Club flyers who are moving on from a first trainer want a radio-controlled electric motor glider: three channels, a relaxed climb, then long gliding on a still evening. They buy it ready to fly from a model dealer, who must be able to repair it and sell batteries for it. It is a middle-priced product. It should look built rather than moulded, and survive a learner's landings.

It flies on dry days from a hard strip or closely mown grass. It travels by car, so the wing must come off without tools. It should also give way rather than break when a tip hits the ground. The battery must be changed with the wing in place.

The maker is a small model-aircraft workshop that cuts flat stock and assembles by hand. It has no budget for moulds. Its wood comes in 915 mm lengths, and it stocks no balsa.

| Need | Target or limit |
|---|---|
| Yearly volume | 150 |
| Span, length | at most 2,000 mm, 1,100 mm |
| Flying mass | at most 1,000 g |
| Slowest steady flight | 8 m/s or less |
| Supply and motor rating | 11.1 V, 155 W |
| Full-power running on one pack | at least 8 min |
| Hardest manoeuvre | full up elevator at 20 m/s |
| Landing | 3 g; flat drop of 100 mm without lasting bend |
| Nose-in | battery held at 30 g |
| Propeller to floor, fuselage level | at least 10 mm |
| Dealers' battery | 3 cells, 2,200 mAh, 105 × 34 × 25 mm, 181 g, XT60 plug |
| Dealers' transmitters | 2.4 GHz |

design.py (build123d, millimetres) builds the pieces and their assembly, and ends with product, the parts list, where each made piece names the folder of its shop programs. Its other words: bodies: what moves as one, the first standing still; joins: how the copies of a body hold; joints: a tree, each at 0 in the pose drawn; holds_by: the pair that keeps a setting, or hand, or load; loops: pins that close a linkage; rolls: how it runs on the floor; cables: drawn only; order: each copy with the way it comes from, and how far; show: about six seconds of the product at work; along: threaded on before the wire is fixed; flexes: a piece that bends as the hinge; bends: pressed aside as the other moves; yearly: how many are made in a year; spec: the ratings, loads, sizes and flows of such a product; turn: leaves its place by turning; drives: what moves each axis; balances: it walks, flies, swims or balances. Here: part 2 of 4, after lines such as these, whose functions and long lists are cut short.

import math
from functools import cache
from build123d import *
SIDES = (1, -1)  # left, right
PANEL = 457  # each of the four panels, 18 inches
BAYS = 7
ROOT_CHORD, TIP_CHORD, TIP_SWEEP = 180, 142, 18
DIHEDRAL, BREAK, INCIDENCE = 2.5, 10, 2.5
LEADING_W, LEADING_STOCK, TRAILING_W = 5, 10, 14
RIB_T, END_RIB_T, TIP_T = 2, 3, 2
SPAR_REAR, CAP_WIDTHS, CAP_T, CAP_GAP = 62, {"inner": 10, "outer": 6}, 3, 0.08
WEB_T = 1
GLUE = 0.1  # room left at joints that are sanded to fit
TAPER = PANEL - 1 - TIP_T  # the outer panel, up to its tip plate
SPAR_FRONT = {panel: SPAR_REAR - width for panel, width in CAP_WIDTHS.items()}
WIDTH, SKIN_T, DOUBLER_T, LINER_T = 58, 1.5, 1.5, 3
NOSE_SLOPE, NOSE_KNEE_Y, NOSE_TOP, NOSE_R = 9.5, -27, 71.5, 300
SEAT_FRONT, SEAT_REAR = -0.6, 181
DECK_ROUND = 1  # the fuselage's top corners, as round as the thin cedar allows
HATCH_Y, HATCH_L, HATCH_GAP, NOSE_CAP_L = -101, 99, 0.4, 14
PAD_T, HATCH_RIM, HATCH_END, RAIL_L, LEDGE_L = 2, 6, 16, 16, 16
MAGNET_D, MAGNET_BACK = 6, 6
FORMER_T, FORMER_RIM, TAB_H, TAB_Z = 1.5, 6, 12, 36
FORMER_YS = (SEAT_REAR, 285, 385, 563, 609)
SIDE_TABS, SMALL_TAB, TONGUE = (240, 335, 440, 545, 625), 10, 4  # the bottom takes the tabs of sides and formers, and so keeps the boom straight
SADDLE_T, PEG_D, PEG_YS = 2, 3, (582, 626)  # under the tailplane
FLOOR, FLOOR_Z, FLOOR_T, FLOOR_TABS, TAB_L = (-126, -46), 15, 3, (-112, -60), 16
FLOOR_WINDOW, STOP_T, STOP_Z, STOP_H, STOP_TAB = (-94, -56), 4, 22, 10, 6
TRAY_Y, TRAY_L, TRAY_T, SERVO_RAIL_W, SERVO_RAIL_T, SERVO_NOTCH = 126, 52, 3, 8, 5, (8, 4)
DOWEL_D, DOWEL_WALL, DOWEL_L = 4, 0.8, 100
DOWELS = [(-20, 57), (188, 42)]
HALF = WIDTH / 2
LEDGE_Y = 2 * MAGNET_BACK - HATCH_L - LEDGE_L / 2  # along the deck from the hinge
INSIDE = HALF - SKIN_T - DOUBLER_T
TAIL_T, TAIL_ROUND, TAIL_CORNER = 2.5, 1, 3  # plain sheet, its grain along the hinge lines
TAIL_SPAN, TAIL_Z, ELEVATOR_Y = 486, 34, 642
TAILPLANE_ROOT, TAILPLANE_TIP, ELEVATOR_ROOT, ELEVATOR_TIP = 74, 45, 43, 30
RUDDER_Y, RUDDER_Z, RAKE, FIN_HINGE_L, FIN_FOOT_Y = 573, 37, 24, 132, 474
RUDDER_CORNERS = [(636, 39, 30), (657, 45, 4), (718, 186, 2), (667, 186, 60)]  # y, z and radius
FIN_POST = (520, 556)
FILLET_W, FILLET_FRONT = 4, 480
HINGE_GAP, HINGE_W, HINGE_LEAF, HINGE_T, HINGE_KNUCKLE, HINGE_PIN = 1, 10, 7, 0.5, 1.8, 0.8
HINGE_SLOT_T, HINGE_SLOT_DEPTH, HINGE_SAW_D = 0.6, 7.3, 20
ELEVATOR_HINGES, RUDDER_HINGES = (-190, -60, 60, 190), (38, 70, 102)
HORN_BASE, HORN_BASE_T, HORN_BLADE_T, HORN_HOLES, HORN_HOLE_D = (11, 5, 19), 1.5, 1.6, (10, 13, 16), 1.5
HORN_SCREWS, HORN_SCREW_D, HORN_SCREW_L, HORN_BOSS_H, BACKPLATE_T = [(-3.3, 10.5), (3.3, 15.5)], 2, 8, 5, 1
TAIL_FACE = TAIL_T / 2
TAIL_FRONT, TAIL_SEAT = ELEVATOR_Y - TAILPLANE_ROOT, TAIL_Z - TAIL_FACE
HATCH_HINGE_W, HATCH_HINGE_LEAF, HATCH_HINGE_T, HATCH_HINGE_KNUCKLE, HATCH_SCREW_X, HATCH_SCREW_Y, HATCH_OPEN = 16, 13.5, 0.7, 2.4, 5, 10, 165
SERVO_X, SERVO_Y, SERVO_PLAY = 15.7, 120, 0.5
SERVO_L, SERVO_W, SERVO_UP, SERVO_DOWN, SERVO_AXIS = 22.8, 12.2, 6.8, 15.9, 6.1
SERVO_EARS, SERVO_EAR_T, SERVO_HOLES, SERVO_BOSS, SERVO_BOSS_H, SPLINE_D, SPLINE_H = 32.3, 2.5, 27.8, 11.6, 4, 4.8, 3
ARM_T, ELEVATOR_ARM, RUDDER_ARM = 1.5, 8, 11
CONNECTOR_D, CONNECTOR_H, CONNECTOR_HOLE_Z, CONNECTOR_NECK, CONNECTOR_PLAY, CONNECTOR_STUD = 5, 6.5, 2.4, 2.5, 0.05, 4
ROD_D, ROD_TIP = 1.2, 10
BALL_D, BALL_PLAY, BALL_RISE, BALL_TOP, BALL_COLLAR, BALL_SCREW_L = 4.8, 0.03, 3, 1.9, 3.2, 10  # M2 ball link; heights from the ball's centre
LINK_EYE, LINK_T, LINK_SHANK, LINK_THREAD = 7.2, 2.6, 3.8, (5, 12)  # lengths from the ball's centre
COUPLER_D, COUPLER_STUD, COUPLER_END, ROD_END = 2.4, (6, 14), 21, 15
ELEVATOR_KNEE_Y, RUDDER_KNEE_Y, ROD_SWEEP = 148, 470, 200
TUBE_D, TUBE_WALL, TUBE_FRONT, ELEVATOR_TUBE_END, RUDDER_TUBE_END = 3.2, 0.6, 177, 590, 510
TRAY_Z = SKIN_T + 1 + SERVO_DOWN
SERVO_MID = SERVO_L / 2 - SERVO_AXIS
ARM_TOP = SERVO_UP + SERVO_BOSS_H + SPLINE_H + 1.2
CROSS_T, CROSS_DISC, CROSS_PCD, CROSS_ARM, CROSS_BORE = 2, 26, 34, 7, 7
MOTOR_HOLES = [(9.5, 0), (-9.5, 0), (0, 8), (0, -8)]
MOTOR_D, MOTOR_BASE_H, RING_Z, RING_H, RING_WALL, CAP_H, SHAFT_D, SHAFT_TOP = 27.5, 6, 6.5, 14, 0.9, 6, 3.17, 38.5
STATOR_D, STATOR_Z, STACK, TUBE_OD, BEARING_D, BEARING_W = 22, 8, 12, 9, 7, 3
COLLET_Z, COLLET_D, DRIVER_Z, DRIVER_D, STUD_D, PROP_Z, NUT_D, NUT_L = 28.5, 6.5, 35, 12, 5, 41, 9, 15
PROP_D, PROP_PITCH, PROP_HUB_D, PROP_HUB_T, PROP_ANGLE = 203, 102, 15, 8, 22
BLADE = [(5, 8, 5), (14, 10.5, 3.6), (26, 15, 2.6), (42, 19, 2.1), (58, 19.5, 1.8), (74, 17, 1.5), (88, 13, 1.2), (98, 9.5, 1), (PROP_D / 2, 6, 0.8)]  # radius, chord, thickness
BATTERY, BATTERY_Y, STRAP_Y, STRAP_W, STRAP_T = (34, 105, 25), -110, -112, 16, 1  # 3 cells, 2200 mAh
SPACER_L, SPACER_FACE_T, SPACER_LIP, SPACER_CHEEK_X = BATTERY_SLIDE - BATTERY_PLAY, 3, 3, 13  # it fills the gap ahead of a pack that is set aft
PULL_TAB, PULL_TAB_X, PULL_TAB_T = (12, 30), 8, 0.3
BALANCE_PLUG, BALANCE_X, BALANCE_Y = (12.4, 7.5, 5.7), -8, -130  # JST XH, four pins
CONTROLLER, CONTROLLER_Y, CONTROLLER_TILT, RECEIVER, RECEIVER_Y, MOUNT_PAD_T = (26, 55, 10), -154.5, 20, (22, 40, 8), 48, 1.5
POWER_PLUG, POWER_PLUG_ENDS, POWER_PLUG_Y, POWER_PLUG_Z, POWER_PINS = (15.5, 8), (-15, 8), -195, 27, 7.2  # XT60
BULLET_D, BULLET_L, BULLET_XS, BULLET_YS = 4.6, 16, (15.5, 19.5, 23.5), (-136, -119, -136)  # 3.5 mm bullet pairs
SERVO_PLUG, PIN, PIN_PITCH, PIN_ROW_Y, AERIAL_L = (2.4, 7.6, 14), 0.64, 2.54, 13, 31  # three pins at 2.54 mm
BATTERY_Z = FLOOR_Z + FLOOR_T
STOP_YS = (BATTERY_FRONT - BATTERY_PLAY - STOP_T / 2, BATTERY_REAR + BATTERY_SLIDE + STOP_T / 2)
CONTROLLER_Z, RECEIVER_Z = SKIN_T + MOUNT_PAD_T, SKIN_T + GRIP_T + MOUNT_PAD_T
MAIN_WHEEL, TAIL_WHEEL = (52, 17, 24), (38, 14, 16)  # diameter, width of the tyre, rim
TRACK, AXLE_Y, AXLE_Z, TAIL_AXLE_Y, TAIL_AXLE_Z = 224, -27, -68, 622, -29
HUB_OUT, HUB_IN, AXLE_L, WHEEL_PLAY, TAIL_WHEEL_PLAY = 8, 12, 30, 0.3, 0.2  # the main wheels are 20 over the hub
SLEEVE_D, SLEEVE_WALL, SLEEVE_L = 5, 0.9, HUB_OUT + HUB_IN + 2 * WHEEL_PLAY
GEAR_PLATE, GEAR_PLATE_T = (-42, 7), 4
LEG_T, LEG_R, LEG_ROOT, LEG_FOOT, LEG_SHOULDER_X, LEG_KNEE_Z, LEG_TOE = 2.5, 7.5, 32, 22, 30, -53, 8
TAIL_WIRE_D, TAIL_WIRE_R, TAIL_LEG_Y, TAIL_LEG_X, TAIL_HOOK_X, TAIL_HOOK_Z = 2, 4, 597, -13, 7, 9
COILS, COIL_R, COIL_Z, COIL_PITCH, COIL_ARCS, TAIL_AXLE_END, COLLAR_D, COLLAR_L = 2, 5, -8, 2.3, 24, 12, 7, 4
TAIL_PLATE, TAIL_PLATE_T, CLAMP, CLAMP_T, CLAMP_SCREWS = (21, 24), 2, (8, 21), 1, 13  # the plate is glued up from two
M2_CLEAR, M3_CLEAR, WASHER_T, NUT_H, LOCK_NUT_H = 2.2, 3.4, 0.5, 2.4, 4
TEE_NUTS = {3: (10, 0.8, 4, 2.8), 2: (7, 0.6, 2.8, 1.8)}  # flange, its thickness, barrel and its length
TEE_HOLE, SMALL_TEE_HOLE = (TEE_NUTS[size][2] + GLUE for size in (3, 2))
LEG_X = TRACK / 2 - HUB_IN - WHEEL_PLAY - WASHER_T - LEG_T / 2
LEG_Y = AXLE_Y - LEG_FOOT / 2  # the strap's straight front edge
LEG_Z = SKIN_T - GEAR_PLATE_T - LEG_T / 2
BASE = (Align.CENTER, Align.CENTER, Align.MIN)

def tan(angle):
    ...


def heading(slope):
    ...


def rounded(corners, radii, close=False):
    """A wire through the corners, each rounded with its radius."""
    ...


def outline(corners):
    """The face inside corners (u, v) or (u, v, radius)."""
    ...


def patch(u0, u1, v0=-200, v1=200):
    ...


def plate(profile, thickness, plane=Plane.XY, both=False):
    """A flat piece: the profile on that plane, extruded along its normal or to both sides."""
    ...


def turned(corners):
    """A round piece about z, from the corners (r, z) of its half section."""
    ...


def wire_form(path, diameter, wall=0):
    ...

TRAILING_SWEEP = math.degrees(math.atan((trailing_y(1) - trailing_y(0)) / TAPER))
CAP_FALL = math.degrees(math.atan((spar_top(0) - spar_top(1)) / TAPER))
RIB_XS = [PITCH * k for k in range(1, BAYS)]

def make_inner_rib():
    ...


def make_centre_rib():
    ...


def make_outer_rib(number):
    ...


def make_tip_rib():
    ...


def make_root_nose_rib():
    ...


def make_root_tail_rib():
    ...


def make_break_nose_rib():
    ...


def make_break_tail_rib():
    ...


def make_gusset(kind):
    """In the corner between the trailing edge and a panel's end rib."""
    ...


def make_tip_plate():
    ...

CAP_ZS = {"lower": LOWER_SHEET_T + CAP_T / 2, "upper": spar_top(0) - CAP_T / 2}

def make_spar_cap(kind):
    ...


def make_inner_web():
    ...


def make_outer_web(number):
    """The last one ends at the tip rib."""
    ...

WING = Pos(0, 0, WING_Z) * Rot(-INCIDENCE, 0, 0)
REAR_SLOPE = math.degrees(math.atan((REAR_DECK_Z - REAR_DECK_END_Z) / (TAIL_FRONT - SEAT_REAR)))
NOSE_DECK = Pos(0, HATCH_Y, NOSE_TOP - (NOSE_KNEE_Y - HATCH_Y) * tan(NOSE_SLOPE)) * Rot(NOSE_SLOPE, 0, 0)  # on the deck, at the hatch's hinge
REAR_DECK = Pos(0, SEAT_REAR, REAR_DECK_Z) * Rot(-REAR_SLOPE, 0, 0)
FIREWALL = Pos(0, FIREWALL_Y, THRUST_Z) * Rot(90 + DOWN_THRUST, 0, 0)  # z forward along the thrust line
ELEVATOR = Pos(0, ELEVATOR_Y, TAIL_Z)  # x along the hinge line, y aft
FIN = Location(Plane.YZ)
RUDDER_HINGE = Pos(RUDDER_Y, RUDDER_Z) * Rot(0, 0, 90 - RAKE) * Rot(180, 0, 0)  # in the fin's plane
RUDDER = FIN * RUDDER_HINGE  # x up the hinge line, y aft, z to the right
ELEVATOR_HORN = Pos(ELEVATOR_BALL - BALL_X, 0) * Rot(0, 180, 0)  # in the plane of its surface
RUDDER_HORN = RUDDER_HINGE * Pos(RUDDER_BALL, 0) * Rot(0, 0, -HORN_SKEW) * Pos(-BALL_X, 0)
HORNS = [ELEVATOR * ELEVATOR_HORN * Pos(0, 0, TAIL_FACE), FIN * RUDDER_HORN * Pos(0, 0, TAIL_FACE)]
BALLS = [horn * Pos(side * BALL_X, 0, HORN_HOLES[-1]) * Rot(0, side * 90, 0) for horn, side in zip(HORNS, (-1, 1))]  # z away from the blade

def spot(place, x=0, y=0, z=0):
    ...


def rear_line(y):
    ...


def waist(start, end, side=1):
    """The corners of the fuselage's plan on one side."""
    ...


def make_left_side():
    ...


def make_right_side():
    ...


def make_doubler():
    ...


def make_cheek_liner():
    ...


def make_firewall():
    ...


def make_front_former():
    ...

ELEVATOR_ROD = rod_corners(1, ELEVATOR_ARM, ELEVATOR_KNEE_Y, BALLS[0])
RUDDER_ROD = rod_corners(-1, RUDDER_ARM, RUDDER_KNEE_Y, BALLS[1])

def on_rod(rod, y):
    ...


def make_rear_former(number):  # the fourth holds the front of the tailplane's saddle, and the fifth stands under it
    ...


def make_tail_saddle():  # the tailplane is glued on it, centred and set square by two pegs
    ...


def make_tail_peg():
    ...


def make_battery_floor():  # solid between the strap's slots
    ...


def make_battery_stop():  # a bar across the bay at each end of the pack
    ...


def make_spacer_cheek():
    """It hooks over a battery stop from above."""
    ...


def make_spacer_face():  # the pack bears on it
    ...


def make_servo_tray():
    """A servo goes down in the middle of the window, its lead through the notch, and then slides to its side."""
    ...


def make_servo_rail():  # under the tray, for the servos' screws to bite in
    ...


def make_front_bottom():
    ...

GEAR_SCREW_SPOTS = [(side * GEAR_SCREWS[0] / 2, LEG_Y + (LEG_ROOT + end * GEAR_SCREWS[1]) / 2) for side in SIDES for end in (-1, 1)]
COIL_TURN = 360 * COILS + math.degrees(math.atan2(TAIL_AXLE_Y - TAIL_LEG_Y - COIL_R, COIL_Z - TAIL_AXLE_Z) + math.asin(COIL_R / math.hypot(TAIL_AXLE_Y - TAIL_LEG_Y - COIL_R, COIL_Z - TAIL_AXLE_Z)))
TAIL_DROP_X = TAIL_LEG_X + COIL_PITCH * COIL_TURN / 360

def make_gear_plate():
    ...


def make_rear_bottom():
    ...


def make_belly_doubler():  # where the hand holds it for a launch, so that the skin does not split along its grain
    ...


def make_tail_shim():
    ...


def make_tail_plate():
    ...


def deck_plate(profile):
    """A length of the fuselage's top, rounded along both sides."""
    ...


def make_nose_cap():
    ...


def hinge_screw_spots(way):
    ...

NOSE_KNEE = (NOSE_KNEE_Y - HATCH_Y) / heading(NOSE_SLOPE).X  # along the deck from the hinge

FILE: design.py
def nose_deck_blank():
    knee = Vector(NOSE_KNEE, 0)
    end = knee + heading(-NOSE_SLOPE) * (SEAT_FRONT - NOSE_KNEE_Y)
    low_knee, low_end = knee + Vector(-SKIN_T * tan(NOSE_SLOPE / 2), -SKIN_T), end - heading(90 - NOSE_SLOPE) * SKIN_T
    with BuildPart() as deck:
        with BuildSketch(Plane.YZ):
            add(outline([(HATCH_GAP, 0), (knee.X, knee.Y, NOSE_R), (end.X, end.Y), (low_end.X, low_end.Y), (low_knee.X, low_knee.Y, NOSE_R - SKIN_T), (HATCH_GAP, -SKIN_T)]))
        extrude(amount=HALF, both=True)
        with Locations(*hinge_screw_spots(1)):
            Hole(M2_CLEAR / 2)
    return deck.part


def make_nose_deck():
    with BuildPart() as deck:
        add(nose_deck_blank())
        top = [face for face in deck.faces() if face.normal_at().Z > 0.9]
        fillet([edge for face in top for edge in face.edges() if abs(edge.center().X) > HALF - GLUE], DECK_ROUND)
    return deck.part


def make_hinge_rail():
    with BuildSketch() as rail:
        add(patch(-INSIDE - DOUBLER_T, INSIDE + DOUBLER_T, HATCH_GAP, HATCH_GAP + RAIL_L))
        with Locations(*hinge_screw_spots(1)):
            Circle(SMALL_TEE_HOLE / 2, mode=Mode.SUBTRACT)
    return plate(rail.sketch, PAD_T)


def make_hatch():
    with BuildSketch() as hatch:
        add(patch(-HALF, HALF, HATCH_GAP - HATCH_L, -HATCH_GAP))
        with Locations(*hinge_screw_spots(-1)):
            Circle(M2_CLEAR / 2, mode=Mode.SUBTRACT)
    return deck_plate(hatch.sketch)


def make_hatch_frame():
    half = INSIDE - HATCH_GAP
    with BuildSketch() as frame:
        add(patch(-half, half, 2 * HATCH_GAP - HATCH_L, -HATCH_GAP))
        with Locations((0, -HATCH_L / 2)):
            RectangleRounded(2 * (half - HATCH_RIM), HATCH_L - 2 * HATCH_END, HATCH_RIM, mode=Mode.SUBTRACT)
        with Locations(*hinge_screw_spots(-1)):
            Circle(SMALL_TEE_HOLE / 2, mode=Mode.SUBTRACT)
        with Locations((0, MAGNET_BACK - HATCH_L)):
            Circle(MAGNET_D / 2 + GLUE / 2, mode=Mode.SUBTRACT)
    return plate(frame.sketch, PAD_T)


def make_magnet_ledge():
    with BuildSketch() as ledge:
        with Locations((0, LEDGE_Y)):
            Rectangle(2 * INSIDE, LEDGE_L)
            Rectangle(2 * (INSIDE + DOUBLER_T), SMALL_TAB)
        with Locations((0, MAGNET_BACK - HATCH_L)):
            Circle(MAGNET_D / 2 + GLUE / 2, mode=Mode.SUBTRACT)
    return plate(ledge.sketch, PAD_T)


def make_rear_deck():
    along = lambda y: (y - SEAT_REAR) / heading(REAR_SLOPE).X
    a, b = (spot(REAR_DECK.inverse(), *corner) for corner in RUDDER_ROD[1:3])
    enters, leaves = (a + (b - a) * ((z - a.Z) / (b.Z - a.Z)) for z in (-SKIN_T - TUBE_D / 2, TUBE_D / 2))
    with BuildSketch() as deck:
        add(outline([(x, along(y), *radius) for x, y, *radius in [*waist(SEAT_REAR, TAIL_FRONT), *waist(SEAT_REAR, TAIL_FRONT, -1)[::-1]]]))
        add(patch(-TAIL_T / 2 - GLUE, TAIL_T / 2 + GLUE, along(FIN_POST[0]) - GLUE, along(FIN_POST[1]) + 2 * GLUE), mode=Mode.SUBTRACT)
        SlotCenterPoint(((enters.X + leaves.X) / 2, (enters.Y + leaves.Y) / 2), (leaves.X, leaves.Y), TUBE_D + GLUE, mode=Mode.SUBTRACT)  # the rudder's guide tube comes out here
    return deck_plate(deck.sketch)


def make_wing_dowel():
    with BuildPart() as dowel:
        with BuildSketch(Plane.YZ):
            Circle(DOWEL_D / 2)
            Circle(DOWEL_D / 2 - DOWEL_WALL, mode=Mode.SUBTRACT)
        extrude(amount=DOWEL_L / 2, both=True)
    return dowel.part


# ---------------------------------------------------------------- tail


def deck_top(y):
    return rear_line(y) + SKIN_T / heading(REAR_SLOPE).X


def hinge_edge(along, aft):
    point = spot(RUDDER_HINGE, along, aft)
    return point.X, point.Y


def tailplane_profile():
    tip = TAIL_SPAN / 2
    return outline([(0, -TAILPLANE_ROOT, 100), (tip, -TAILPLANE_TIP, TAIL_CORNER), (tip, -HINGE_GAP, TAIL_CORNER), (-tip, -HINGE_GAP, TAIL_CORNER), (-tip, -TAILPLANE_TIP, TAIL_CORNER)])


def elevator_profile():
    tip = TAIL_SPAN / 2
    return outline([(0, ELEVATOR_ROOT, 200), (-tip, ELEVATOR_TIP, TAIL_CORNER), (-tip, HINGE_GAP, TAIL_CORNER), (tip, HINGE_GAP, TAIL_CORNER), (tip, ELEVATOR_TIP, TAIL_CORNER)])


def fin_profile():
    heel = hinge_edge(-2 * HINGE_GAP * tan(RAKE) + 0.7, -HINGE_GAP)
    return outline([(FIN_FOOT_Y, deck_top(FIN_FOOT_Y)), (heel[0], deck_top(heel[0])), hinge_edge(FIN_HINGE_L, -HINGE_GAP)])


def rudder_profile():
    return outline([(*hinge_edge(2, HINGE_GAP), TAIL_CORNER), *RUDDER_CORNERS, (*hinge_edge(FIN_HINGE_L + 2, HINGE_GAP), 8)])


def hinge_slots(line, places, way):
    """The saw's cuts for the hinge leaves, on that side of the hinge line."""
    with BuildSketch() as slots:
        with Locations(*[line * Pos(x, way * (HINGE_SLOT_DEPTH - HINGE_SAW_D / 2)) for x in places]):
            SlotCenterToCenter(HINGE_W, HINGE_SAW_D)
    return slots.sketch


def pierced(profile, holes, diameter):
    with BuildSketch() as blank:
        add(profile)
        with Locations(*holes):
            Circle(diameter / 2, mode=Mode.SUBTRACT)
    return blank.sketch.face()


def tailplane_blank():
    return pierced(tailplane_profile(), [(0, y - ELEVATOR_Y) for y in PEG_YS], PEG_D + GLUE)


def elevator_blank():
    return pierced(elevator_profile(), [spot(ELEVATOR_HORN, *screw) for screw in HORN_SCREWS], M2_CLEAR)


def rudder_blank():
    return pierced(rudder_profile(), [spot(RUDDER_HORN, *screw) for screw in HORN_SCREWS], M2_CLEAR)


def fin_blank():
    with BuildSketch() as blank:
        add(fin_profile())
        add(patch(*FIN_POST, SKIN_T, deck_top(FIN_POST[0]) + 1))  # the post goes down into the bottom skin
        with Locations((sum(FIN_POST) / 2, SKIN_T)):
            Rectangle(TAB_L, 2 * SKIN_T)
    return blank.sketch.face()


def tail_surface(blank, profile, slots, above=-math.inf):
    """A plain sheet, slit for its hinges; the edges of its profile are rounded, but for a glued root below y = above."""
    with BuildPart() as surface:
        add(plate(profile, TAIL_T, both=True))
        fillet([edge for edge in surface.edges().filter_by(Plane.XY) if edge.center().Y > above], TAIL_ROUND)
        for faces, mode in (((blank - profile).faces(), Mode.ADD), ((profile - blank).faces(), Mode.SUBTRACT)):
            for face in faces:
                extrude(face, amount=TAIL_T / 2, both=True, mode=mode)
        extrude(slots, amount=HINGE_SLOT_T / 2, both=True, mode=Mode.SUBTRACT)
    return surface.part


def make_tailplane():
    return tail_surface(tailplane_blank(), tailplane_profile(), hinge_slots(Location(), ELEVATOR_HINGES, -1))


def make_elevator():
    return tail_surface(elevator_blank(), elevator_profile(), hinge_slots(Location(), ELEVATOR_HINGES, 1))


def make_fin():
    return tail_surface(fin_blank(), fin_profile(), hinge_slots(RUDDER_HINGE, RUDDER_HINGES, -1), above=2 * RUDDER_Z)


def make_rudder():
    return tail_surface(rudder_blank(), rudder_profile(), hinge_slots(RUDDER_HINGE, RUDDER_HINGES, 1))


FILLET_L = TAIL_FRONT - FILLET_FRONT
FILLET_PROFILE = [(0, 0), (FILLET_W, 0), (FILLET_W, 0.5), (0.5, FILLET_W), (0, FILLET_W)]


def make_fin_fillet():
    return plate(outline(FILLET_PROFILE), FILLET_L, Plane.YZ, both=True)


def hinge_leaf(width, reach, thickness, knuckle, low, way, screws=()):
    """Half of a pinned nylon hinge about x. The fixed leaf (way -1) has the outer knuckles and the pin."""
    with BuildPart() as leaf:
        with BuildSketch(Plane.XY.offset(low)):
            add(outline([(-width / 2, 0), (width / 2, 0), (width / 2, way * reach, 1.5), (-width / 2, way * reach, 1.5)]))
            for screw in screws:
                with Locations(screw):
                    Circle(M2_CLEAR / 2, mode=Mode.SUBTRACT)
        extrude(amount=thickness)
        Cylinder(knuckle / 2, width, rotation=(0, 90, 0))
        with Locations(*([(0, 0)] if way < 0 else [(side * (width / 2 - GLUE / 2), 0) for side in SIDES])):
            Box(width / 2 + GLUE * (way < 0), knuckle + 0.6, 2 * knuckle, mode=Mode.SUBTRACT)
        Cylinder(HINGE_PIN / 2 + 0.04 * (way > 0), width, rotation=(0, 90, 0), mode=Mode.ADD if way < 0 else Mode.SUBTRACT)
    return leaf.part


def make_hinge_fixed_leaf():
    return hinge_leaf(HINGE_W, HINGE_LEAF, HINGE_T, HINGE_KNUCKLE, -HINGE_T / 2, -1)


def make_hinge_moving_leaf():
    return hinge_leaf(HINGE_W, HINGE_LEAF, HINGE_T, HINGE_KNUCKLE, -HINGE_T / 2, 1)


def make_hatch_hinge_fixed_leaf():
    return hinge_leaf(HATCH_HINGE_W, HATCH_HINGE_LEAF, HATCH_HINGE_T, HATCH_HINGE_KNUCKLE, -HATCH_HINGE_KNUCKLE / 2 - GLUE, -1, hinge_screw_spots(-1))


def make_hatch_hinge_moving_leaf():
    return hinge_leaf(HATCH_HINGE_W, HATCH_HINGE_LEAF, HATCH_HINGE_T, HATCH_HINGE_KNUCKLE, -HATCH_HINGE_KNUCKLE / 2 - GLUE, 1, hinge_screw_spots(1))


def horn_foot(hole):
    width, front, rear = HORN_BASE
    with BuildSketch() as foot:
        with Locations((0, (front + rear) / 2)):
            RectangleRounded(width, rear - front, 1.5)
        with Locations(*HORN_SCREWS):
            Circle(hole / 2, mode=Mode.SUBTRACT)
    return foot.sketch


def make_control_horn():
    """Its outer hole is drilled out for the ball's screw."""
    top, rim = HORN_HOLES[-1] + 2.8, 2.6
    with BuildPart() as horn:
        extrude(horn_foot(HORN_SCREW_D), amount=HORN_BASE_T)
        with BuildSketch():
            with Locations(*HORN_SCREWS):
                Circle(HORN_SCREW_D)
                Circle(HORN_SCREW_D / 2, mode=Mode.SUBTRACT)
        extrude(amount=HORN_BOSS_H)
        with BuildSketch(Plane.YZ):
            add(outline([(HORN_BASE[1], 0), (HORN_BASE[2], 0), (HORN_BASE[2], HORN_BASE_T), (rim, top, 2), (-rim, top, 2), (-rim, HORN_HOLES[0] - 2, 2)]))
            with Locations(*[(0, z) for z in HORN_HOLES[:-1]]):
                Circle(HORN_HOLE_D / 2, mode=Mode.SUBTRACT)
            with Locations((0, HORN_HOLES[-1])):
                Circle(HORN_SCREW_D / 2 + GLUE / 4, mode=Mode.SUBTRACT)
        extrude(amount=HORN_BLADE_T / 2, both=True)
    return horn.part


def make_horn_backplate():
    return plate(horn_foot(M2_CLEAR), BACKPLATE_T, Plane.XY.offset(-BACKPLATE_T))


# ---------------------------------------------------------------- servos and linkages


def rod_path(corners):
    return rounded(corners, [0, ROD_SWEEP, 0])


def make_elevator_pushrod():
    return wire_form(rod_path(ELEVATOR_ROD), ROD_D)


def make_rudder_pushrod():
    return wire_form(rod_path(RUDDER_ROD), ROD_D)


def make_link_ball():
    """Its collar is screwed tight against the horn's blade."""
    with BuildPart() as ball:
        Sphere(BALL_D / 2)
        split(bisect_by=Plane.XY.offset(BALL_TOP), keep=Keep.BOTTOM)
        with Locations((0, 0, -BALL_RISE)):
            Cylinder(BALL_COLLAR / 2, BALL_RISE, align=BASE)
        Hole(HORN_SCREW_D / 2 + GLUE / 4)
    return ball.part


def make_link_socket():
    """Its eye lies about z and its tapped shank along x."""
    with BuildPart() as socket:
        Cylinder(LINK_EYE / 2, LINK_T)
        with BuildSketch(Plane.YZ.offset(LINK_EYE / 2 - 0.6)):
            Circle(LINK_SHANK / 2)
        extrude(amount=LINK_THREAD[1] - LINK_EYE / 2 + 0.6)
        with BuildSketch(Plane.YZ.offset(LINK_THREAD[0])):
            Circle(1)
        extrude(amount=LINK_THREAD[1] - LINK_THREAD[0], mode=Mode.SUBTRACT)
        Sphere((BALL_D + BALL_PLAY) / 2, mode=Mode.SUBTRACT)
    return socket.part


def make_rod_coupler():
    """An M2 stud with a sleeve that is soldered on the wire."""
    (tip, neck), bore = COUPLER_STUD, (ROD_D + GLUE / 2) / 2
    return turned([(0, tip), (1, tip), (1, neck), (COUPLER_D / 2, neck), (COUPLER_D / 2, COUPLER_END), (bore, COUPLER_END), (bore, ROD_END), (0, ROD_END)])


ELEVATOR_TUBE = on_rod(ELEVATOR_ROD, ELEVATOR_TUBE_END) - on_rod(ELEVATOR_ROD, TUBE_FRONT)
RUDDER_TUBE = rounded([on_rod(RUDDER_ROD, TUBE_FRONT), RUDDER_ROD[1], on_rod(RUDDER_ROD, RUDDER_TUBE_END)], [0, ROD_SWEEP, 0])


def make_elevator_guide_tube():
    return wire_form(Edge.make_line((0, 0, 0), (0, 0, ELEVATOR_TUBE.length)), TUBE_D, TUBE_WALL)


def make_rudder_guide_tube():
    return wire_form(RUDDER_TUBE, TUBE_D, TUBE_WALL)


def make_servo_case():
    """The ears' underside lies on z = 0, the output on the z axis, and the lead leaves toward -y."""
    with BuildPart() as case:
        with BuildSketch(Plane.XY.offset(-SERVO_DOWN)):
            with Locations((0, SERVO_MID)):
                RectangleRounded(SERVO_W, SERVO_L, 0.6)
        extrude(amount=SERVO_DOWN + SERVO_UP)
        with BuildSketch():
            with Locations((0, SERVO_MID)):
                RectangleRounded(SERVO_W, SERVO_EARS, 1)
                with GridLocations(0, SERVO_HOLES, 1, 2):
                    Circle(1.1, mode=Mode.SUBTRACT)
        extrude(amount=SERVO_EAR_T)
        with BuildSketch(Plane.XY.offset(SERVO_UP)):  # covers of the output gear and the last intermediate gear
            Circle(SERVO_BOSS / 2)
            with Locations((0, SERVO_BOSS / 2 + 0.8)):
                Circle(2.8)
        extrude(amount=SERVO_BOSS_H)
        with Locations((0, 0, SERVO_UP + SERVO_BOSS_H)):
            Hole(SPLINE_D / 2 + 0.05, SERVO_BOSS_H)
    return case.part


def make_servo_output():
    top = SERVO_UP + SERVO_BOSS_H + SPLINE_H
    with BuildPart() as output:
        with Locations((0, 0, SERVO_UP)):
            Cylinder(SPLINE_D / 2, top - SERVO_UP, align=BASE)
        with Locations((0, 0, top)):
            Hole(1, SPLINE_H + 1)
            with PolarLocations(SPLINE_D / 2, 21):
                Box(0.5, 0.3, 2 * (SPLINE_H - 0.4), mode=Mode.SUBTRACT)
    return output.part


def make_servo_arm(reach):
    """The hole at that reach is drilled out for the connector."""
    low = SERVO_UP + SERVO_BOSS_H + 0.5
    with BuildPart() as arm:
        with Locations((0, 0, low)):
            Cylinder(SPLINE_D / 2 + 1.2, ARM_TOP - low, align=BASE)
        with BuildSketch(Plane.XY.offset(ARM_TOP - ARM_T)):
            add(outline([(0, -3), (RUDDER_ARM + 2.6, -2.3, 2), (RUDDER_ARM + 2.6, 2.3, 2), (0, 3)]))
            for hole in (ELEVATOR_ARM, RUDDER_ARM):
                with Locations((hole, 0)):
                    Circle((CONNECTOR_NECK + CONNECTOR_PLAY if hole == reach else 1) / 2, mode=Mode.SUBTRACT)
        extrude(amount=ARM_T)
        with Locations((0, 0, low)):
            Cylinder(SPLINE_D / 2, SPLINE_H - 0.5, align=BASE, mode=Mode.SUBTRACT)
        Hole(1.1)
    return arm.part


def make_rod_connector():
    """A barrel that swivels on its neck, against which the nut is drawn tight; the set screw clamps the rod in the cross hole."""
    with BuildPart() as connector:
        Cylinder(CONNECTOR_D / 2, CONNECTOR_H, align=BASE)
        for diameter, length in ((CONNECTOR_NECK, ARM_T + 2 * GLUE), (2, CONNECTOR_STUD)):
            with Locations((0, 0, -length)):
                Cylinder(diameter / 2, length, align=BASE)
        with Locations((0, 0, CONNECTOR_H)):
            Hole(1.5, CONNECTOR_H - CONNECTOR_HOLE_Z)
        with Locations((0, 0, CONNECTOR_HOLE_Z + GLUE)):
            Cylinder(ROD_D / 2 + GLUE, 2 * CONNECTOR_D, rotation=(90, 0, 0), mode=Mode.SUBTRACT)
    return connector.part


# ---------------------------------------------------------------- motor and propeller, about the thrust line


def make_motor_cross():
    with BuildSketch() as cross:
        Circle(CROSS_DISC / 2)
        for angle in (45, -45):
            SlotCenterToCenter(CROSS_PCD, CROSS_ARM + 1, rotation=angle)
        Circle(CROSS_BORE / 2, mode=Mode.SUBTRACT)
        with Locations(*MOTOR_HOLES):
            Circle(M3_CLEAR / 2 - GLUE, mode=Mode.SUBTRACT)
        with PolarLocations(CROSS_PCD / 2, 4, 45):
            Circle(M3_CLEAR / 2, mode=Mode.SUBTRACT)
    return plate(cross.sketch, CROSS_T)


BEARING_ZS = (1.5, STATOR_Z + STACK + 1 - BEARING_W)


def make_motor_base():
    rear, front = BEARING_ZS
    with BuildPart() as base:
        add(turned([(BEARING_D / 2, 0), (MOTOR_D / 2 - 2, 0), (MOTOR_D / 2, MOTOR_BASE_H - 2), (MOTOR_D / 2, MOTOR_BASE_H), (MOTOR_D / 2 - 1, MOTOR_BASE_H), (MOTOR_D / 2 - 2, 4),
                    (TUBE_OD / 2, 4), (TUBE_OD / 2, front + BEARING_W), (BEARING_D / 2, front + BEARING_W), (BEARING_D / 2, front), (BEARING_D / 2 - 0.6, front),
                    (BEARING_D / 2 - 0.6, rear + BEARING_W), (BEARING_D / 2, rear + BEARING_W)]))
        with Locations(*MOTOR_HOLES):
            Cylinder(1.5, 4, align=BASE, mode=Mode.SUBTRACT)
        with PolarLocations(9, 4, 45):  # cooling holes
            Cylinder(2.2, 4, align=BASE, mode=Mode.SUBTRACT)
    return base.part


def make_motor_stator():
    with BuildPart() as stator:
        with BuildSketch(Plane.XY.offset(STATOR_Z)):
            Circle(STATOR_D / 2)
            Circle(STATOR_D / 2 - 1, mode=Mode.SUBTRACT)
            with PolarLocations(STATOR_D / 2, 12, 15):
                Rectangle(3, 1.2, mode=Mode.SUBTRACT)
            Circle(TUBE_OD / 2 + 1.5)
            Circle(TUBE_OD / 2, mode=Mode.SUBTRACT)
        extrude(amount=STACK)
        with BuildSketch(Plane.XY.offset(STATOR_Z - 2)):  # twelve wound teeth
            with PolarLocations(STATOR_D / 2 - 3, 12):
                RectangleRounded(4.4, 2.7, 0.6)
        extrude(amount=STACK + 3.5)
    return stator.part


def make_motor_bearing():
    return turned([(SHAFT_D / 2 + 0.02, 0), (BEARING_D / 2, 0), (BEARING_D / 2, BEARING_W), (SHAFT_D / 2 + 0.02, BEARING_W)])


def make_motor_ring():
    with BuildPart() as ring:
        with BuildSketch(Plane.XY.offset(RING_Z)):
            Circle(MOTOR_D / 2)
            Circle(MOTOR_D / 2 - RING_WALL, mode=Mode.SUBTRACT)
        extrude(amount=RING_H)
        with BuildSketch(Plane.XY.offset(STATOR_Z)):  # fourteen magnets
            with PolarLocations(STATOR_D / 2 + 1.15, 14):
                Rectangle(1.7, 4)
        extrude(amount=STACK)
    return ring.part


def make_motor_cap():
    z = RING_Z + RING_H
    with BuildPart() as cap:
        add(turned([(MOTOR_D / 2 - RING_WALL, z), (MOTOR_D / 2, z), (MOTOR_D / 2, z + 1.5), (8, z + CAP_H - 1), (4.5, z + CAP_H - 1), (4.5, z + CAP_H), (SHAFT_D / 2, z + CAP_H),
                    (SHAFT_D / 2, z + 0.6), (2.4, z + 0.6), (4, z + 3), (8, z + 3), (MOTOR_D / 2 - RING_WALL, z + 1)]))
        with PolarLocations(8.8, 4, 45):  # cooling holes
            Hole(2.6)
    return cap.part


def make_motor_shaft():
    """With the clip that keeps it behind the rear bearing."""
    clip = BEARING_ZS[0] - GLUE
    return turned([(0, 0), (SHAFT_D / 2, 0), (SHAFT_D / 2, clip - 0.5), (2.4, clip - 0.5), (2.4, clip), (SHAFT_D / 2, clip), (SHAFT_D / 2, SHAFT_TOP), (0, SHAFT_TOP)])


STUD_TOP = PROP_Z + PROP_HUB_T + 8


def make_adapter_collet():
    """The nut draws its slit cone into the driver, which closes it on the shaft."""
    with BuildPart() as collet:
        add(turned([(SHAFT_D / 2, COLLET_Z), (COLLET_D / 2 + 0.5, COLLET_Z), (COLLET_D / 2 + 0.5, DRIVER_Z - 1), (STUD_D / 2, PROP_Z - 1), (STUD_D / 2, STUD_TOP),
                    (0, STUD_TOP), (0, SHAFT_TOP + 0.5), (SHAFT_D / 2, SHAFT_TOP + 0.5)]))
        with Locations((0, 0, COLLET_Z)):
            Box(0.5, DRIVER_D, SHAFT_TOP - COLLET_Z - 1, align=BASE, mode=Mode.SUBTRACT)
    return collet.part


def make_adapter_driver():
    mouth = STUD_D / 2 + (COLLET_D / 2 + 0.5 - STUD_D / 2) * (PROP_Z - 1 - DRIVER_Z) / (PROP_Z - DRIVER_Z)
    return turned([(mouth, DRIVER_Z), (mouth + 0.8, DRIVER_Z), (DRIVER_D / 2, PROP_Z - 2), (DRIVER_D / 2, PROP_Z), (STUD_D / 2 + 0.05, PROP_Z), (STUD_D / 2 + 0.05, PROP_Z - 1), (STUD_D / 2, PROP_Z - 1)])


def make_spinner_nut():
    z = PROP_Z + PROP_HUB_T
    with BuildPart() as nut:
        add(turned([(STUD_D / 2, z), (NUT_D / 2 + 0.5, z), (NUT_D / 2 + 0.5, z + 1), (NUT_D / 2 - 0.5, z + 1), (NUT_D / 2 - 0.5, z + 7, 12), (1.8, z + NUT_L, 1.5), (0, z + NUT_L),
                    (0, STUD_TOP + 1), (STUD_D / 2, STUD_TOP + 1)]))
        with Locations((0, 0, STUD_TOP + 3)):  # tommy bar hole
            Cylinder(0.8, NUT_D, rotation=(0, 90, 0), mode=Mode.SUBTRACT)
    return nut.part


def make_propeller():
    """8 x 4, right-handed."""
    with BuildPart() as blade:
        for radius, chord, thickness in BLADE:
            angle = min(math.degrees(math.atan(PROP_PITCH / (2 * math.pi * radius))), 32)
            with BuildSketch(Plane.YZ.offset(radius)):
                Ellipse(chord / 2, thickness / 2, rotation=angle)
        loft()
    with BuildPart() as propeller:
        Cylinder(PROP_HUB_D / 2, PROP_HUB_T)
        with PolarLocations(0, 2):
            add(blade.part)
        Hole(STUD_D / 2 + 0.05)
    return propeller.part


# ---------------------------------------------------------------- battery, controller and radio


def pack(size, radius):
    """A block with rounded long edges, standing on z = 0."""
    with BuildPart() as block:
        Box(*size, align=BASE)
        fillet(block.edges().filter_by(Axis.Y), radius)
    return block.part


def make_battery():
    return pack(BATTERY, 3)


def make_balance_plug():
    with BuildPart() as plug:
        Box(*BALANCE_PLUG, align=BASE)
        with Locations((0, -BALANCE_PLUG[1] / 2, BALANCE_PLUG[2] / 2)):
            with GridLocations(2.5, 0, 4, 1):
                Box(1, BALANCE_PLUG[1], 1, mode=Mode.SUBTRACT)
    return plug.part


def make_battery_strap():
    low = FLOOR_Z - BATTERY_Z
    with BuildSketch() as strap:
        for grow, mode in ((STRAP_T, Mode.ADD), (0, Mode.SUBTRACT)):
            half, top = BATTERY[0] / 2 + grow, BATTERY[2] + grow
            add(outline([(-half, low - grow, grow + 0.3), (half, low - grow, grow + 0.3), (half, top, grow + 3), (-half, top, grow + 3)]), mode=mode)
    return plate(strap.sketch, STRAP_W, Plane.XZ, both=True)


def make_pull_tab():
    """A ribbon stuck under the pack's nose and up its face; its free end lies on top, and lifts the pack over the front stop."""
    (width, length), height = PULL_TAB, BATTERY[2]
    with BuildSketch() as tab:
        add(patch(-PULL_TAB_T, length, -PULL_TAB_T, height + PULL_TAB_T))
        add(patch(0, length, 0, height), mode=Mode.SUBTRACT)
    return plate(tab.sketch, width, Plane.YZ, both=True)


def make_mounting_pad():
    return plate(patch(-10, 10, -18, 18), MOUNT_PAD_T)


def make_controller_sleeve():
    width, length, height = CONTROLLER
    with BuildPart() as sleeve:
        add(pack(CONTROLLER, 2))
        with Locations((0, 0, 0.4)):
            add(pack((width - 0.8, length, height - 0.8), 1.6), mode=Mode.SUBTRACT)
    return sleeve.part


def make_controller_board():
    """Processor and regulator below, six switching transistors above, the input capacitor across the battery end."""
    width, length, height = CONTROLLER
    with BuildPart() as board:
        with Locations((0, 0, 0.4)):
            with GridLocations(11, 20, 2, 2):
                Box(7, 7, 2.6, align=BASE)
        with Locations((0, -5, 3)):
            Box(width - 0.8, length - 10, 1.6, align=BASE)
        with Locations((0, -6, 4.6)):
            with GridLocations(7.5, 14, 3, 2):
                Box(6, 9, 2.4, align=BASE)
        with Locations((0, length / 2 - 6.5, height / 2)):
            Cylinder(4, width - 6, rotation=(0, 90, 0))
    return board.part


def make_controller_heat_plate():
    return plate(patch(-CONTROLLER[0] / 2 + 2, CONTROLLER[0] / 2 - 2, -21, 9), 2.6, Plane.XY.offset(7))


def make_bullet_pair():  # plug and socket are drawn as one
    with BuildPart() as pair:
        Cylinder(BULLET_D / 2, BULLET_L, rotation=(90, 0, 0))
        chamfer(pair.edges().filter_by(GeomType.CIRCLE), 0.8)
    return pair.part


def power_plug(grow, front, rear):
    """A length of the XT60's keyed section."""
    half, high = POWER_PLUG[0] / 2 + grow, POWER_PLUG[1] / 2 + grow
    return plate(outline([(-half, -high), (half - 2.5, -high), (half, -1.5), (half, 1.5), (half - 2.5, high), (-half, high)]), rear - front, Plane.XZ.offset(-rear))


def make_battery_plug():
    with BuildPart() as plug:
        add(power_plug(0, 0, POWER_PLUG_ENDS[1]))
        add(power_plug(-0.8, -7, 0))
    return plug.part


def make_controller_plug():
    with BuildPart() as plug:
        add(power_plug(0, POWER_PLUG_ENDS[0], 0))
        add(power_plug(-0.8, -7.5, 0), mode=Mode.SUBTRACT)
    return plug.part


SOCKET_XS = [PIN_PITCH * k for k in (-2, 0, 2)]  # rudder, throttle, elevator
SOCKET_Z = 3.6


def make_receiver_case():
    width, length, height = RECEIVER
    with BuildPart() as case:
        add(pack(RECEIVER, 1))
        with Locations((0, 0, 1)):
            Box(width - 2, length - 2, height - 2, align=BASE, mode=Mode.SUBTRACT)
        with Locations((0, PIN_ROW_Y, 2)):
            Box(6 * PIN_PITCH, SERVO_PLUG[1] + 0.4, height, align=BASE, mode=Mode.SUBTRACT)
    return case.part


def make_receiver_board():
    width, length, height = RECEIVER
    with BuildPart() as board:
        with Locations((0, 0, 1)):
            Box(width - 2, length - 2, 1, align=BASE)
        with Locations((0, -6, 2)):  # the radio's can
            Box(12, 14, 2, align=BASE)
        with Locations((0, PIN_ROW_Y, 2)):
            Box(5 * PIN_PITCH, 3 * PIN_PITCH, SOCKET_Z - 2, align=BASE)
            with GridLocations(2 * PIN_PITCH, PIN_PITCH, 3, 3):
                Box(PIN, PIN, 7, align=BASE)
    return board.part


def make_receiver_aerial():
    return wire_form(Edge.make_line((0, 0, 0), (0, 0, AERIAL_L)), 1.2)


def make_servo_plug():
    with BuildPart() as plug:
        Box(*SERVO_PLUG, align=BASE)
        with GridLocations(0, PIN_PITCH, 1, 3):
            Box(PIN - 0.04, PIN - 0.04, 6, align=BASE, mode=Mode.SUBTRACT)
    return plug.part

# ---------------------------------------------------------------- undercarriage

LEG_CORNERS = [(LEG_SHOULDER_X, LEG_Z), (LEG_X, LEG_KNEE_Z), (LEG_X, AXLE_Z - LEG_TOE)]
LEG_SLOPE = math.degrees(math.atan((LEG_Z - LEG_KNEE_Z) / (LEG_X - LEG_SHOULDER_X)))


def make_gear_strap():
    line = rounded([(0, LEG_Z), *LEG_CORNERS], [0, LEG_R + LEG_T / 2, LEG_R + LEG_T / 2, 0])
    leg = max(line.edges(), key=lambda edge: edge.length)
    start, way = leg @ 0, leg % 0
    with BuildPart() as strap:
        with BuildSketch(Plane.XZ.offset(-LEG_Y - LEG_ROOT)):
            trace(line, LEG_T)
        extrude(amount=LEG_ROOT, dir=(0, -1, 0))
        with BuildSketch(Plane((start.X, LEG_Y, start.Y), x_dir=(way.X, 0, way.Y), z_dir=(-way.Y, 0, way.X))):  # the rear edge tapers toward the wheel
            add(outline([(0, LEG_ROOT), (leg.length, LEG_FOOT), (2 * leg.length, LEG_FOOT), (2 * leg.length, LEG_ROOT + 1), (0, LEG_ROOT + 1)]))
        extrude(amount=LEG_ROOT, both=True, mode=Mode.SUBTRACT)
        fillet(strap.edges().filter_by(Axis.X).group_by(Axis.Z)[0], LEG_TOE - 1)
        with Locations(Location((LEG_X, AXLE_Y, AXLE_Z), (0, 90, 0))):
            Cylinder(M3_CLEAR / 2 - GLUE, 2 * LEG_T, mode=Mode.SUBTRACT)
        mirror(about=Plane.YZ)
        with Locations(*[(x, y, LEG_Z) for x, y in GEAR_SCREW_SPOTS]):
            Cylinder(M3_CLEAR / 2, 2 * LEG_T, mode=Mode.SUBTRACT)
    return strap.part


def tyre(diameter, width, rim):
    crown, bead = 0.48 * width, 0.2 * width
    return turned([(rim / 2, -width / 2, bead), (diameter / 2, -width / 2, crown), (diameter / 2, width / 2, crown), (rim / 2, width / 2, bead)])


def hub(width, rim, bore, inboard, outboard):
    """A dished rim with two lips, a web with six round holes and a plain bore."""
    lip, boss, web = width / 2 - 1.2, bore / 2 + 1.8, width / 2 - 4
    half = [(rim / 2 - 3, web), (rim / 2 - 1.5, lip + 0.8), (rim / 2 + 1.2, lip + 0.8), (rim / 2 + 1.2, lip), (rim / 2, lip)]
    with BuildPart() as wheel:
        add(turned([(bore / 2, outboard), (boss, outboard), (boss, web), *half, *[(r, -z) for r, z in half[::-1]], (boss, -web), (boss, -inboard), (bore / 2, -inboard)]))
        with PolarLocations((boss + rim / 2 - 3) / 2, 6):
            Hole((rim / 2 - 3 - boss) * 0.42)
    return wheel.part


def make_main_tyre():
    return tyre(*MAIN_WHEEL)


def make_main_hub():
    return hub(*MAIN_WHEEL[1:], SLEEVE_D + 2 * GLUE, HUB_IN, HUB_OUT)


def make_axle_sleeve():  # the bolt clamps it to the leg, and the wheel runs on it
    return make_washer(SLEEVE_D - 2 * SLEEVE_WALL, SLEEVE_D, SLEEVE_L)


def make_tail_tyre():
    return tyre(*TAIL_WHEEL)


TAIL_HUB = TAIL_WHEEL[1] / 2 - 0.5


def make_tail_hub():
    return hub(*TAIL_WHEEL[1:], TAIL_WIRE_D + 0.15, TAIL_HUB, TAIL_HUB)


def coil_point(turn, radius=COIL_R):
    return Vector(TAIL_DROP_X - COIL_PITCH * turn / 360, TAIL_LEG_Y + COIL_R - radius * heading(turn).X, COIL_Z - radius * heading(turn).Y)


TAIL_FOOT = [(TAIL_HOOK_X, TAIL_LEG_Y, TAIL_HOOK_Z), (TAIL_HOOK_X, TAIL_LEG_Y, TAIL_WIRE_D / 2), (TAIL_DROP_X, TAIL_LEG_Y, TAIL_WIRE_D / 2)]
TAIL_SHIN = [(TAIL_LEG_X, TAIL_AXLE_Y, TAIL_AXLE_Z), (TAIL_AXLE_END, TAIL_AXLE_Y, TAIL_AXLE_Z)]


def make_tail_leg():
    """A hook and foot in the fuselage, two spring coils, and the trailing leg with its axle."""
    step = COIL_TURN / COIL_ARCS
    coil = [coil_point(step * (k + 0.5), COIL_R / heading(step / 2).X) for k in range(COIL_ARCS)]
    coil[0].X, coil[-1].X = TAIL_DROP_X, TAIL_LEG_X
    return wire_form(rounded([*TAIL_FOOT, *coil, *TAIL_SHIN], [0, TAIL_WIRE_R, TAIL_WIRE_R, *[COIL_R - GLUE] * COIL_ARCS, TAIL_WIRE_R, 0]), TAIL_WIRE_D)


def make_tail_leg_clamp():
    with BuildSketch() as clamp:
        SlotOverall(CLAMP[1], CLAMP[0], rotation=90)
        with GridLocations(0, CLAMP_SCREWS, 1, 2):
            Circle(M2_CLEAR / 2, mode=Mode.SUBTRACT)
    return plate(clamp.sketch, CLAMP_T)


def make_wheel_collar():
    with BuildPart() as collar:
        Cylinder(COLLAR_D / 2, COLLAR_L)
        Hole(TAIL_WIRE_D / 2 + 0.05)
        Cylinder(1.25, COLLAR_D, rotation=(0, 90, 0), align=BASE, mode=Mode.SUBTRACT)
    return collar.part


# ---------------------------------------------------------------- standard parts


def pan_screw(diameter, length, head, height, point=0):
    tip = [(0, -length), (0.2, -length), (diameter / 2, point - length)] if point else [(0, -length), (0.38 * diameter, -length), (diameter / 2, 0.12 * diameter - length)]
    with BuildPart() as screw:
        add(turned([*tip, (diameter / 2, 0), (head / 2, 0), (head / 2, height, 0.55 * height), (0, height)]))
        with Locations((0, 0, height)):
            for angle in (0, 90):
                Box(0.5 * head, 0.12 * head, height, rotation=(0, 0, angle), mode=Mode.SUBTRACT)
    return screw.part


def make_m3_screw(length):
    return pan_screw(3, length, 5.6, 2.4)


def make_m2_screw(length):
    return pan_screw(2, length, 4, 1.6)


def make_tapping_screw(diameter, length):
    return pan_screw(diameter, length, 1.9 * diameter, 0.83 * diameter, 0.8 * diameter)


def make_set_screw(diameter, length):
    with BuildPart() as screw:
        add(turned([(0, 0), (diameter / 2, 0), (diameter / 2, 0.12 * diameter - length), (0.38 * diameter, -length), (0, -length)]))
        with BuildSketch():
            RegularPolygon(diameter / 4, 6, major_radius=False)
        extrude(amount=-1.2, mode=Mode.SUBTRACT)
    return screw.part


def make_nut(diameter, flats, height, collar=0):
    with BuildPart() as nut:
        with BuildSketch():
            RegularPolygon(flats / 2, 6, major_radius=False)
        extrude(amount=height)
        if collar:
            Cylinder(flats / 2 - 0.2, collar, align=BASE)
        Hole(diameter / 2)
    return nut.part


def make_washer(bore, diameter, thickness):
    return turned([(bore / 2, 0), (diameter / 2, 0), (diameter / 2, thickness), (bore / 2, thickness)])


def make_tee_nut(size):
    flange, thickness, barrel, length = TEE_NUTS[size]  # the prongs that are driven into the wood are left out
    return turned([(size / 2, -length), (barrel / 2, -length), (barrel / 2, 0), (flange / 2, 0), (flange / 2, thickness), (size / 2, thickness)])


def make_magnet():
    return turned([(0, 0), (MAGNET_D / 2, 0), (MAGNET_D / 2, PAD_T), (0, PAD_T)])


# ---------------------------------------------------------------- where things stand

WHEELBASE = math.hypot(TAIL_AXLE_Y - AXLE_Y, TAIL_AXLE_Z - AXLE_Z)
SIT = math.degrees(math.atan2(TAIL_AXLE_Z - AXLE_Z, TAIL_AXLE_Y - AXLE_Y) + math.asin((MAIN_WHEEL[0] - TAIL_WHEEL[0]) / 2 / WHEELBASE))
STANCE = Pos(0, AXLE_Y, MAIN_WHEEL[0] / 2) * Rot(-SIT, 0, 0) * Pos(0, -AXLE_Y, -AXLE_Z)  # on all three wheels
FLIP = Rot(180, 0, 0)
DECK, NOSE_WALL, TAILPLANE, UPRIGHT = (STANCE * place for place in (NOSE_DECK, FIREWALL, ELEVATOR, FIN))
MOTOR = NOSE_WALL * Pos(0, 0, CROSS_T)
HATCH_HINGE = DECK * Pos(0, 0, HATCH_HINGE_KNUCKLE / 2 + GLUE)
HORN_SEATS, BALL_SEATS = [STANCE * horn for horn in HORNS], [STANCE * ball for ball in BALLS]
BACKPLATES = [seat * Pos(0, 0, -2 * TAIL_FACE) for seat in HORN_SEATS]
TAIL_HINGES = [*[TAILPLANE * Pos(x, 0, 0) for x in ELEVATOR_HINGES], *[STANCE * RUDDER * Pos(x, 0, 0) for x in RUDDER_HINGES]]
SERVOS = [STANCE * Pos(side * SERVO_X, SERVO_Y, TRAY_Z) for side in SIDES]  # elevator, rudder
CONNECTORS = [servo * Pos(-side * arm, 0, ARM_TOP + GLUE) for servo, side, arm in zip(SERVOS, SIDES, (ELEVATOR_ARM, RUDDER_ARM))]
AXLES = [STANCE * Pos(side * TRACK / 2, AXLE_Y, AXLE_Z) * Rot(0, side * 90, 0) for side in SIDES]  # z outward
TAIL_AXLE = STANCE * Pos(0, TAIL_AXLE_Y, TAIL_AXLE_Z) * Rot(0, 90, 0)
COLLAR = TAIL_AXLE * Pos(0, 0, TAIL_HUB + TAIL_WHEEL_PLAY + COLLAR_L / 2)
AXLE_SEAT = -HUB_IN - WHEEL_PLAY - WASHER_T  # the leg's outer face
CROSS_SPOTS = [Pos(heading(45 + 90 * k) * CROSS_PCD / 2) for k in range(4)]
CONTROLLER_SEAT = STANCE * Pos(0, CONTROLLER_Y, CONTROLLER_Z) * Rot(0, 0, 180)  # its battery end is forward
RECEIVER_SEAT = STANCE * Pos(0, RECEIVER_Y, RECEIVER_Z)
BULLET_Z = SKIN_T + BULLET_D / 2
POWER_PLUGS = STANCE * Pos(-sum(POWER_PLUG_ENDS) / 2, POWER_PLUG_Y, POWER_PLUG_Z) * Rot(0, 0, -90)  # across the nose


def link_seat(ball, rod):
    """At the ball's centre: x forward along the rod, z as near to the ball's axis as that allows."""
    forward, axis = (rod[1] - rod[2]).normalized(), Plane(ball).z_dir
    return STANCE * Location(Plane(ball.position, x_dir=forward, z_dir=axis - forward * axis.dot(forward)))


LINKS = [link_seat(ball, rod) for ball, rod in zip(BALLS, (ELEVATOR_ROD, RUDDER_ROD))]


def inner(side, x=0, y=0, z=0):
    """A place in the inner panel on that side: x outboard, z up from its flat underside."""
    return STANCE * WING * Rot(0, -side * DIHEDRAL, 0) * Pos(side * x, y, z)


def outer(side, x=0, y=0, z=0):
    return inner(side, PANEL) * Rot(0, -side * BREAK, 0) * Pos(side * x, y, z)


def joint(side, x=0, y=0):
    """A place at the panel break, square to the joint's face."""
    return inner(side, PANEL) * Rot(0, -side * BREAK / 2, 0) * Pos(side * x, y, 0)


def outboard(side):
    """Turns a piece that serves both wings end for end on the right."""
    return Rot(0, 0, 90 - side * 90)


def turned_over(side):
    return Rot(0, 90 - side * 90, 0)


def outer_corner(side, x):
    """On the front face of the outer trailing edge, at the height of a gusset."""
    return outer(side, x, ROOT_CHORD + x * tan(TRAILING_SWEEP) - TRAILING_W / heading(TRAILING_SWEEP).X, RIB_T / 2)


TRAILING_FRONT, GUSSET_X = ROOT_CHORD - TRAILING_W, END_RIB_T / heading(BREAK / 2).X + RIB_T * tan(BREAK / 2)
ROOT_RIBS = [STANCE * WING * Pos(side * END_RIB_T / 2, 0, END_RIB_T / 2 * tan(DIHEDRAL)) for side in SIDES]
BREAK_RIBS = [joint(side, way * END_RIB_T / 2) * Pos(0, 0, END_RIB_T / 2 * tan(BREAK / 2)) for side in SIDES for way in (-1, 1)]
WEB_Y, CAP_YS = SPAR_REAR + WEB_T / 2, {panel: (front + SPAR_REAR) / 2 for panel, front in SPAR_FRONT.items()}

if __name__ == "__main__":
    outer_ribs, outer_webs = {n: make_outer_rib(n) for n in range(1, BAYS)}, {n: make_outer_web(n) for n in range(1, BAYS)}
    inner_rib, inner_web, tee_nut = make_inner_rib(), make_inner_web(), make_tee_nut(3)
    assembly = Compound(children=[
        STANCE * make_left_side(),  # Left side-1
        STANCE * make_right_side(),  # Right side-1
        *[STANCE * Pos(side * (INSIDE + DOUBLER_T / 2), 0, 0) * make_doubler() for side in SIDES],  # Doubler
        *[STANCE * Pos(side * (HALF - SKIN_T - LINER_T / 2), 0, 0) * make_cheek_liner() for side in SIDES],  # Cheek liner
        NOSE_WALL * make_firewall(),  # Firewall-1
        STANCE * Pos(0, SEAT_FRONT, 0) * make_front_former(),  # Front former-1
        STANCE * Pos(0, FORMER_YS[0] + FORMER_T, 0) * make_rear_former(1),  # Rear former 1-1
        STANCE * Pos(0, FORMER_YS[1] + FORMER_T, 0) * make_rear_former(2),  # Rear former 2-1
        STANCE * Pos(0, FORMER_YS[2] + FORMER_T, 0) * make_rear_former(3),  # Rear former 3-1
        STANCE * Pos(0, FORMER_YS[3] + FORMER_T, 0) * make_rear_former(4),  # Rear former 4-1
        STANCE * Pos(0, FORMER_YS[4] + FORMER_T, 0) * make_rear_former(5),  # Rear former 5-1
        STANCE * Pos(0, 0, TAIL_SEAT - SADDLE_T) * make_tail_saddle(),  # Tail saddle-1
        *[STANCE * Pos(0, y, TAIL_SEAT - SADDLE_T) * make_tail_peg() for y in PEG_YS],  # Tail peg
        STANCE * Pos(0, 0, FLOOR_Z) * make_battery_floor(),  # Battery floor-1
        *[STANCE * Pos(0, y, STOP_Z + STOP_H / 2) * make_battery_stop() for y in STOP_YS],  # Battery stop
        *[STANCE * Pos(side * SPACER_CHEEK_X, STOP_YS[1], STOP_Z) * make_spacer_cheek() for side in SIDES],  # Spacer cheek
        STANCE * Pos(0, STOP_YS[1] + STOP_T / 2 + SPACER_L, STOP_Z) * make_spacer_face(),  # Spacer face-1
        STANCE * Pos(0, 0, TRAY_Z - TRAY_T) * make_servo_tray(),  # Servo tray-1
        *[STANCE * Pos(0, SERVO_Y + SERVO_MID, TRAY_Z - TRAY_T - SERVO_RAIL_T) * Rot(0, 0, turn) * make_servo_rail() for turn in (0, 180)],  # Servo rail
        STANCE * make_front_bottom(),  # Front bottom-1
        STANCE * Pos(0, 0, SKIN_T - GEAR_PLATE_T) * make_gear_plate(),  # Gear plate-1
        STANCE * make_rear_bottom(),  # Rear bottom-1
        STANCE * Pos(0, 0, SKIN_T) * make_belly_doubler(),  # Belly doubler-1
        STANCE * Pos(0, 0, SKIN_T) * make_tail_shim(),  # Tail shim-1
        *[STANCE * Pos(0, 0, TAIL_WIRE_D + k * TAIL_PLATE_T) * make_tail_plate() for k in range(2)],  # Tail plate
        DECK * Pos(0, 0, -SKIN_T) * make_nose_cap(),  # Nose cap-1
        DECK * make_nose_deck(),  # Nose deck-1
        DECK * Pos(0, 0, -SKIN_T - PAD_T) * make_hinge_rail(),  # Hinge rail-1
        DECK * Pos(0, 0, -SKIN_T - 2 * PAD_T) * make_magnet_ledge(),  # Magnet ledge-1
        STANCE * REAR_DECK * Pos(0, 0, -SKIN_T) * make_rear_deck(),  # Rear deck-1
        *[STANCE * Pos(0, *dowel) * make_wing_dowel() for dowel in DOWELS],  # Wing dowel
        DECK * Pos(0, 0, -SKIN_T) * make_hatch(),  # Hatch-1
        DECK * Pos(0, 0, -SKIN_T - PAD_T) * make_hatch_frame(),  # Hatch frame-1
        *[DECK * Pos(0, MAGNET_BACK - HATCH_L, -SKIN_T - k * PAD_T) * make_magnet() for k in (2, 1)],  # Magnet
        HATCH_HINGE * Rot(0, 0, 180) * make_hatch_hinge_fixed_leaf(),  # Hatch hinge fixed leaf-1
        HATCH_HINGE * Rot(0, 0, 180) * make_hatch_hinge_moving_leaf(),  # Hatch hinge moving leaf-1
        *[DECK * Pos(x, y, HATCH_HINGE_T) * make_m2_screw(5) for way in (1, -1) for x, y in hinge_screw_spots(way)],  # Hatch screw
        *[DECK * Pos(x, y, -SKIN_T - PAD_T) * FLIP * make_tee_nut(2) for way in (1, -1) for x, y in hinge_screw_spots(way)],  # Small tee nut

        *[inner(side, 0, CAP_YS["inner"], CAP_ZS["lower"]) * outboard(side) * make_spar_cap("inner lower") for side in SIDES],  # Inner lower cap
        *[inner(side, 0, CAP_YS["inner"], CAP_ZS["upper"]) * outboard(side) * make_spar_cap("inner upper") for side in SIDES],  # Inner upper cap
        *[outer(side, 0, CAP_YS["outer"], CAP_ZS["lower"]) * outboard(side) * make_spar_cap("outer lower") for side in SIDES],  # Outer lower cap
        *[outer(side, 0, CAP_YS["outer"], CAP_ZS["upper"]) * outboard(side) * Rot(0, CAP_FALL, 0) * make_spar_cap("outer upper") for side in SIDES],  # Outer upper cap
        *[place * make_root_nose_rib() for place in ROOT_RIBS],  # Root nose rib
        *[place * make_root_tail_rib() for place in ROOT_RIBS],  # Root tail rib
        *[inner(side, RIB_XS[0]) * make_centre_rib() for side in SIDES],  # Centre rib
        *[inner(side, x) * inner_rib for side in SIDES for x in RIB_XS[1:]],  # Inner rib
        *[place * make_break_nose_rib() for place in BREAK_RIBS],  # Break nose rib
        *[place * make_break_tail_rib() for place in BREAK_RIBS],  # Break tail rib
        *[outer(side, RIB_XS[0]) * outer_ribs[1] for side in SIDES],  # Outer rib 1
        *[outer(side, RIB_XS[1]) * outer_ribs[2] for side in SIDES],  # Outer rib 2
        *[outer(side, RIB_XS[2]) * outer_ribs[3] for side in SIDES],  # Outer rib 3
        *[outer(side, RIB_XS[3]) * outer_ribs[4] for side in SIDES],  # Outer rib 4
        *[outer(side, RIB_XS[4]) * outer_ribs[5] for side in SIDES],  # Outer rib 5
        *[outer(side, RIB_XS[5]) * outer_ribs[6] for side in SIDES],  # Outer rib 6
        *[outer(side, TAPER - END_RIB_T / 2) * make_tip_rib() for side in SIDES],  # Tip rib
        *[outer(side, TAPER + TIP_T / 2) * make_tip_plate() for side in SIDES],  # Tip plate
        *[inner(side, PANEL - GUSSET_X, TRAILING_FRONT, RIB_T / 2) * turned_over(-side) * make_gusset("inner") for side in SIDES],  # Inner gusset
